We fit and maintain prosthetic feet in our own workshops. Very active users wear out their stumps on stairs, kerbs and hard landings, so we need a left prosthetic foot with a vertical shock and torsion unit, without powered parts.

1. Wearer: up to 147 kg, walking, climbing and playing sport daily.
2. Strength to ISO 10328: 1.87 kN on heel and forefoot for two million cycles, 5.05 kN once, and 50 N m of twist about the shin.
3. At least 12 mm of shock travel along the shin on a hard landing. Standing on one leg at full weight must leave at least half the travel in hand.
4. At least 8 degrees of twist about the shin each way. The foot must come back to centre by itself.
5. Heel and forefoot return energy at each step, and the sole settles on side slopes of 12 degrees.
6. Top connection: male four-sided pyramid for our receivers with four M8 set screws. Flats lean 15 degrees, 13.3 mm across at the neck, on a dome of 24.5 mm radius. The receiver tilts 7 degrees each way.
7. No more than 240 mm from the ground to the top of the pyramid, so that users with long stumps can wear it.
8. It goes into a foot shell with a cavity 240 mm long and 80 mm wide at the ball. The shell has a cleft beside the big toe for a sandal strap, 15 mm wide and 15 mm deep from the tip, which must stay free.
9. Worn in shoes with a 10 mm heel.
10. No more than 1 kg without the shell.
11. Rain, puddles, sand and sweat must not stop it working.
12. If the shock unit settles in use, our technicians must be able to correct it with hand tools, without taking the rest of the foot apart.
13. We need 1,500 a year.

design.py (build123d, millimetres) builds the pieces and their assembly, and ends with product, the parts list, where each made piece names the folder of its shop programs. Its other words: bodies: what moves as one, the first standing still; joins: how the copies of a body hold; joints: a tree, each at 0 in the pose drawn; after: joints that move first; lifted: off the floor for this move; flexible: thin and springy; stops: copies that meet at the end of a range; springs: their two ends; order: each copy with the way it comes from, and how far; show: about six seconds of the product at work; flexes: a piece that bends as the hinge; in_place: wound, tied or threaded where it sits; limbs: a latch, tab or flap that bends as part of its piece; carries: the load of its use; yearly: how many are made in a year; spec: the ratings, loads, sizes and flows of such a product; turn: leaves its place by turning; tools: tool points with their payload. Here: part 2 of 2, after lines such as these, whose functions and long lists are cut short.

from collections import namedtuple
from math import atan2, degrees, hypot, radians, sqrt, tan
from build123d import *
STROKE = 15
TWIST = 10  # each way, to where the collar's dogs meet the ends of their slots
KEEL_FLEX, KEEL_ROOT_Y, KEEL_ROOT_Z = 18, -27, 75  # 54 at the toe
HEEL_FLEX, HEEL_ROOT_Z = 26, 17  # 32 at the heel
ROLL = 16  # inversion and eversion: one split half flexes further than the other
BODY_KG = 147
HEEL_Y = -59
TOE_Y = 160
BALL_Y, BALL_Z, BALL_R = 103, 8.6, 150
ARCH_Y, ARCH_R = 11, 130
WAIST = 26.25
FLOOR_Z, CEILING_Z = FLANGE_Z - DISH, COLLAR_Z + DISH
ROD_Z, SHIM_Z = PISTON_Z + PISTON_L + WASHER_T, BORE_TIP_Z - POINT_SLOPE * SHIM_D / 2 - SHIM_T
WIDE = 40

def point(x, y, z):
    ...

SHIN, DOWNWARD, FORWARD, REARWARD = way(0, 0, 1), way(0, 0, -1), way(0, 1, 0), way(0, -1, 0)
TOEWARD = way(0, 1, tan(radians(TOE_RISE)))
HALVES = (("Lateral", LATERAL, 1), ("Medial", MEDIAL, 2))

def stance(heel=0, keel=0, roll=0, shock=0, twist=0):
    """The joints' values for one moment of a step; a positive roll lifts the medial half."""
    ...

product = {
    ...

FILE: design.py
    "limbs": [
        *[{"name": f"{name.lower()} keel", "of": "Keel-1", "box": [[min(0, side * WIDE), -WIDE, 0], [max(0, side * WIDE), TOE_Y, KEEL_ROOT_Z]],
           "at": [side * WAIST / 2, KEEL_ROOT_Y, KEEL_ROOT_Z], "axis": [1, 0, 0], "range": [0, KEEL_FLEX], "after": {"shock.slide": STROKE},
           "with": [f"{name} bond-1", f"{name} wrap-1", f"{name} cap-1", f"Pad-{n}", f"Toe spacer-{n}"]} for name, side, n in HALVES],
        *[{"name": f"{name.lower()} heel", "of": f"{name} sole-1", "box": [[-WIDE, HEEL_Y - 1, 0], [WIDE, ARCH_Y, WIDE]],
           "at": [0, ARCH_Y, HEEL_ROOT_Z], "axis": [-1, 0, 0], "range": [0, HEEL_FLEX]} for name, _, _ in HALVES],
    ],
    "stops": [{"joint": "shock.slide", "at": STROKE, "between": ["Collar-1", "Housing-1"]},
              {"joint": "shock.slide", "at": 0, "between": ["Retaining ring-1", "Stop washer-1"]},
              *[{"joint": "shock.turn", "at": end, "between": ["Collar-1", "Housing-1"]} for end in (-TWIST, TWIST)]],
    "springs": [{"copy": "Elastic ring-1", "from": ["foot", point(0, 0, FLOOR_Z)], "to": ["pylon", point(0, 0, CEILING_Z)]},
                {"copy": "Spring rod-1", "from": ["foot", point(0, 0, ROD_Z)], "to": ["pylon", point(0, 0, SHIM_Z)]}],
    "order": [
        {"group": "springs", "steps": [
            {"put": ["Keel-1"]},
            {"put": ["Pad-1", "Pad-2", "Toe spacer-1", "Toe spacer-2"], "from": DOWNWARD, "travel": 20},
            {"put": ["Lateral bond-1", "Medial bond-1"], "from": DOWNWARD, "travel": 20},
            {"put": ["Lateral sole-1", "Medial sole-1"], "from": DOWNWARD, "travel": 30},
            {"put": ["Lateral wrap-1", "Medial wrap-1"], "in_place": "wound"},
            {"put": ["Lateral cap-1", "Medial cap-1"], "from": TOEWARD, "travel": 55}]},
        {"group": "head", "steps": [
            {"put": ["Pyramid shaft-1"]},
            {"put": ["Collar-1"], "from": DOWNWARD, "travel": 95}]},
        {"group": "piston", "steps": [
            {"put": ["Piston-1"]},
            {"put": ["Guide pin-1"], "from": SHIN, "travel": 25}]},
        # The cartridge is stacked upright on the plug, so that piston and rod are seated in sight; the shim's cone leads it into the shaft
        {"group": "cartridge", "steps": [
            {"put": ["Plug-1"]},
            {"put": ["O-ring-1"], "from": SHIN, "travel": 25},
            {"put": ["@piston"], "from": SHIN, "travel": 25},
            {"put": ["Preload washer-1"], "from": SHIN, "travel": 85},
            {"put": ["Spring rod-1"], "from": SHIN, "travel": 85},
            {"put": ["Shim-1"], "from": SHIN, "travel": 15}]},
        {"group": "shock unit", "steps": [
            {"put": ["Housing-1"]},
            {"put": ["Upper bush-1"], "from": SHIN, "travel": 25},
            {"put": ["Lower bush-1"], "from": DOWNWARD, "travel": 40},
            {"put": ["Wiper-1"], "from": SHIN, "travel": 15},
            {"put": ["Vent filter-1"], "from": REARWARD, "travel": 15},
            {"put": ["Elastic ring-1"], "from": SHIN, "travel": 20},
            {"put": ["@head"], "from": SHIN, "travel": 95},
            {"put": ["Rebound washer-1"], "from": DOWNWARD, "travel": 30},
            {"put": ["Stop washer-1"], "from": DOWNWARD, "travel": 30},
            {"put": ["Retaining ring-1"], "from": DOWNWARD, "travel": 30},
            {"put": ["@cartridge"], "from": DOWNWARD, "travel": 125}]},
        {"put": ["@springs"]},
        {"put": ["@shock unit"], "from": FORWARD, "travel": 40},
        {"put": ["Clamp plate-1"], "from": REARWARD, "travel": 20},
        {"put": ["Upper bolt-1", "Lower bolt-1"], "from": REARWARD, "travel": 30},
    ],
    "show": [
        {"move": stance(heel=16, shock=8), "seconds": 0.9},  # heel strike
        {"move": stance(heel=6, keel=3, roll=ROLL, shock=8), "seconds": 0.8},  # foot flat on a slope
        {"move": stance(heel=6, keel=3, roll=-ROLL, shock=8), "seconds": 0.8},
        {"move": stance(keel=4, shock=8, twist=TWIST), "seconds": 0.7},  # the leg turns over the foot
        {"move": stance(keel=6, shock=8, twist=-TWIST), "seconds": 0.9},
        {"move": stance(keel=14, shock=9), "seconds": 1},  # toe-off
        {"move": stance(), "seconds": 0.9},  # swing
    ],
    # The wearer's weight rolls from heel to toe; it is taken at the ball
    "tools": [{"on": "Keel-1", "at": point(0, BALL_Y, BALL_Z), "payload_kg": BODY_KG}],
    "carries": [{"on": ["Pyramid shaft-1"], "newtons": round(9.81 * BODY_KG)}],
    # The torque is the static torsion test of ISO 10328
    "spec": {"grams": 800, "size": [None, None, 217], "loads": [{"joint": "shock.turn", "newton_metres": 50}]},
}
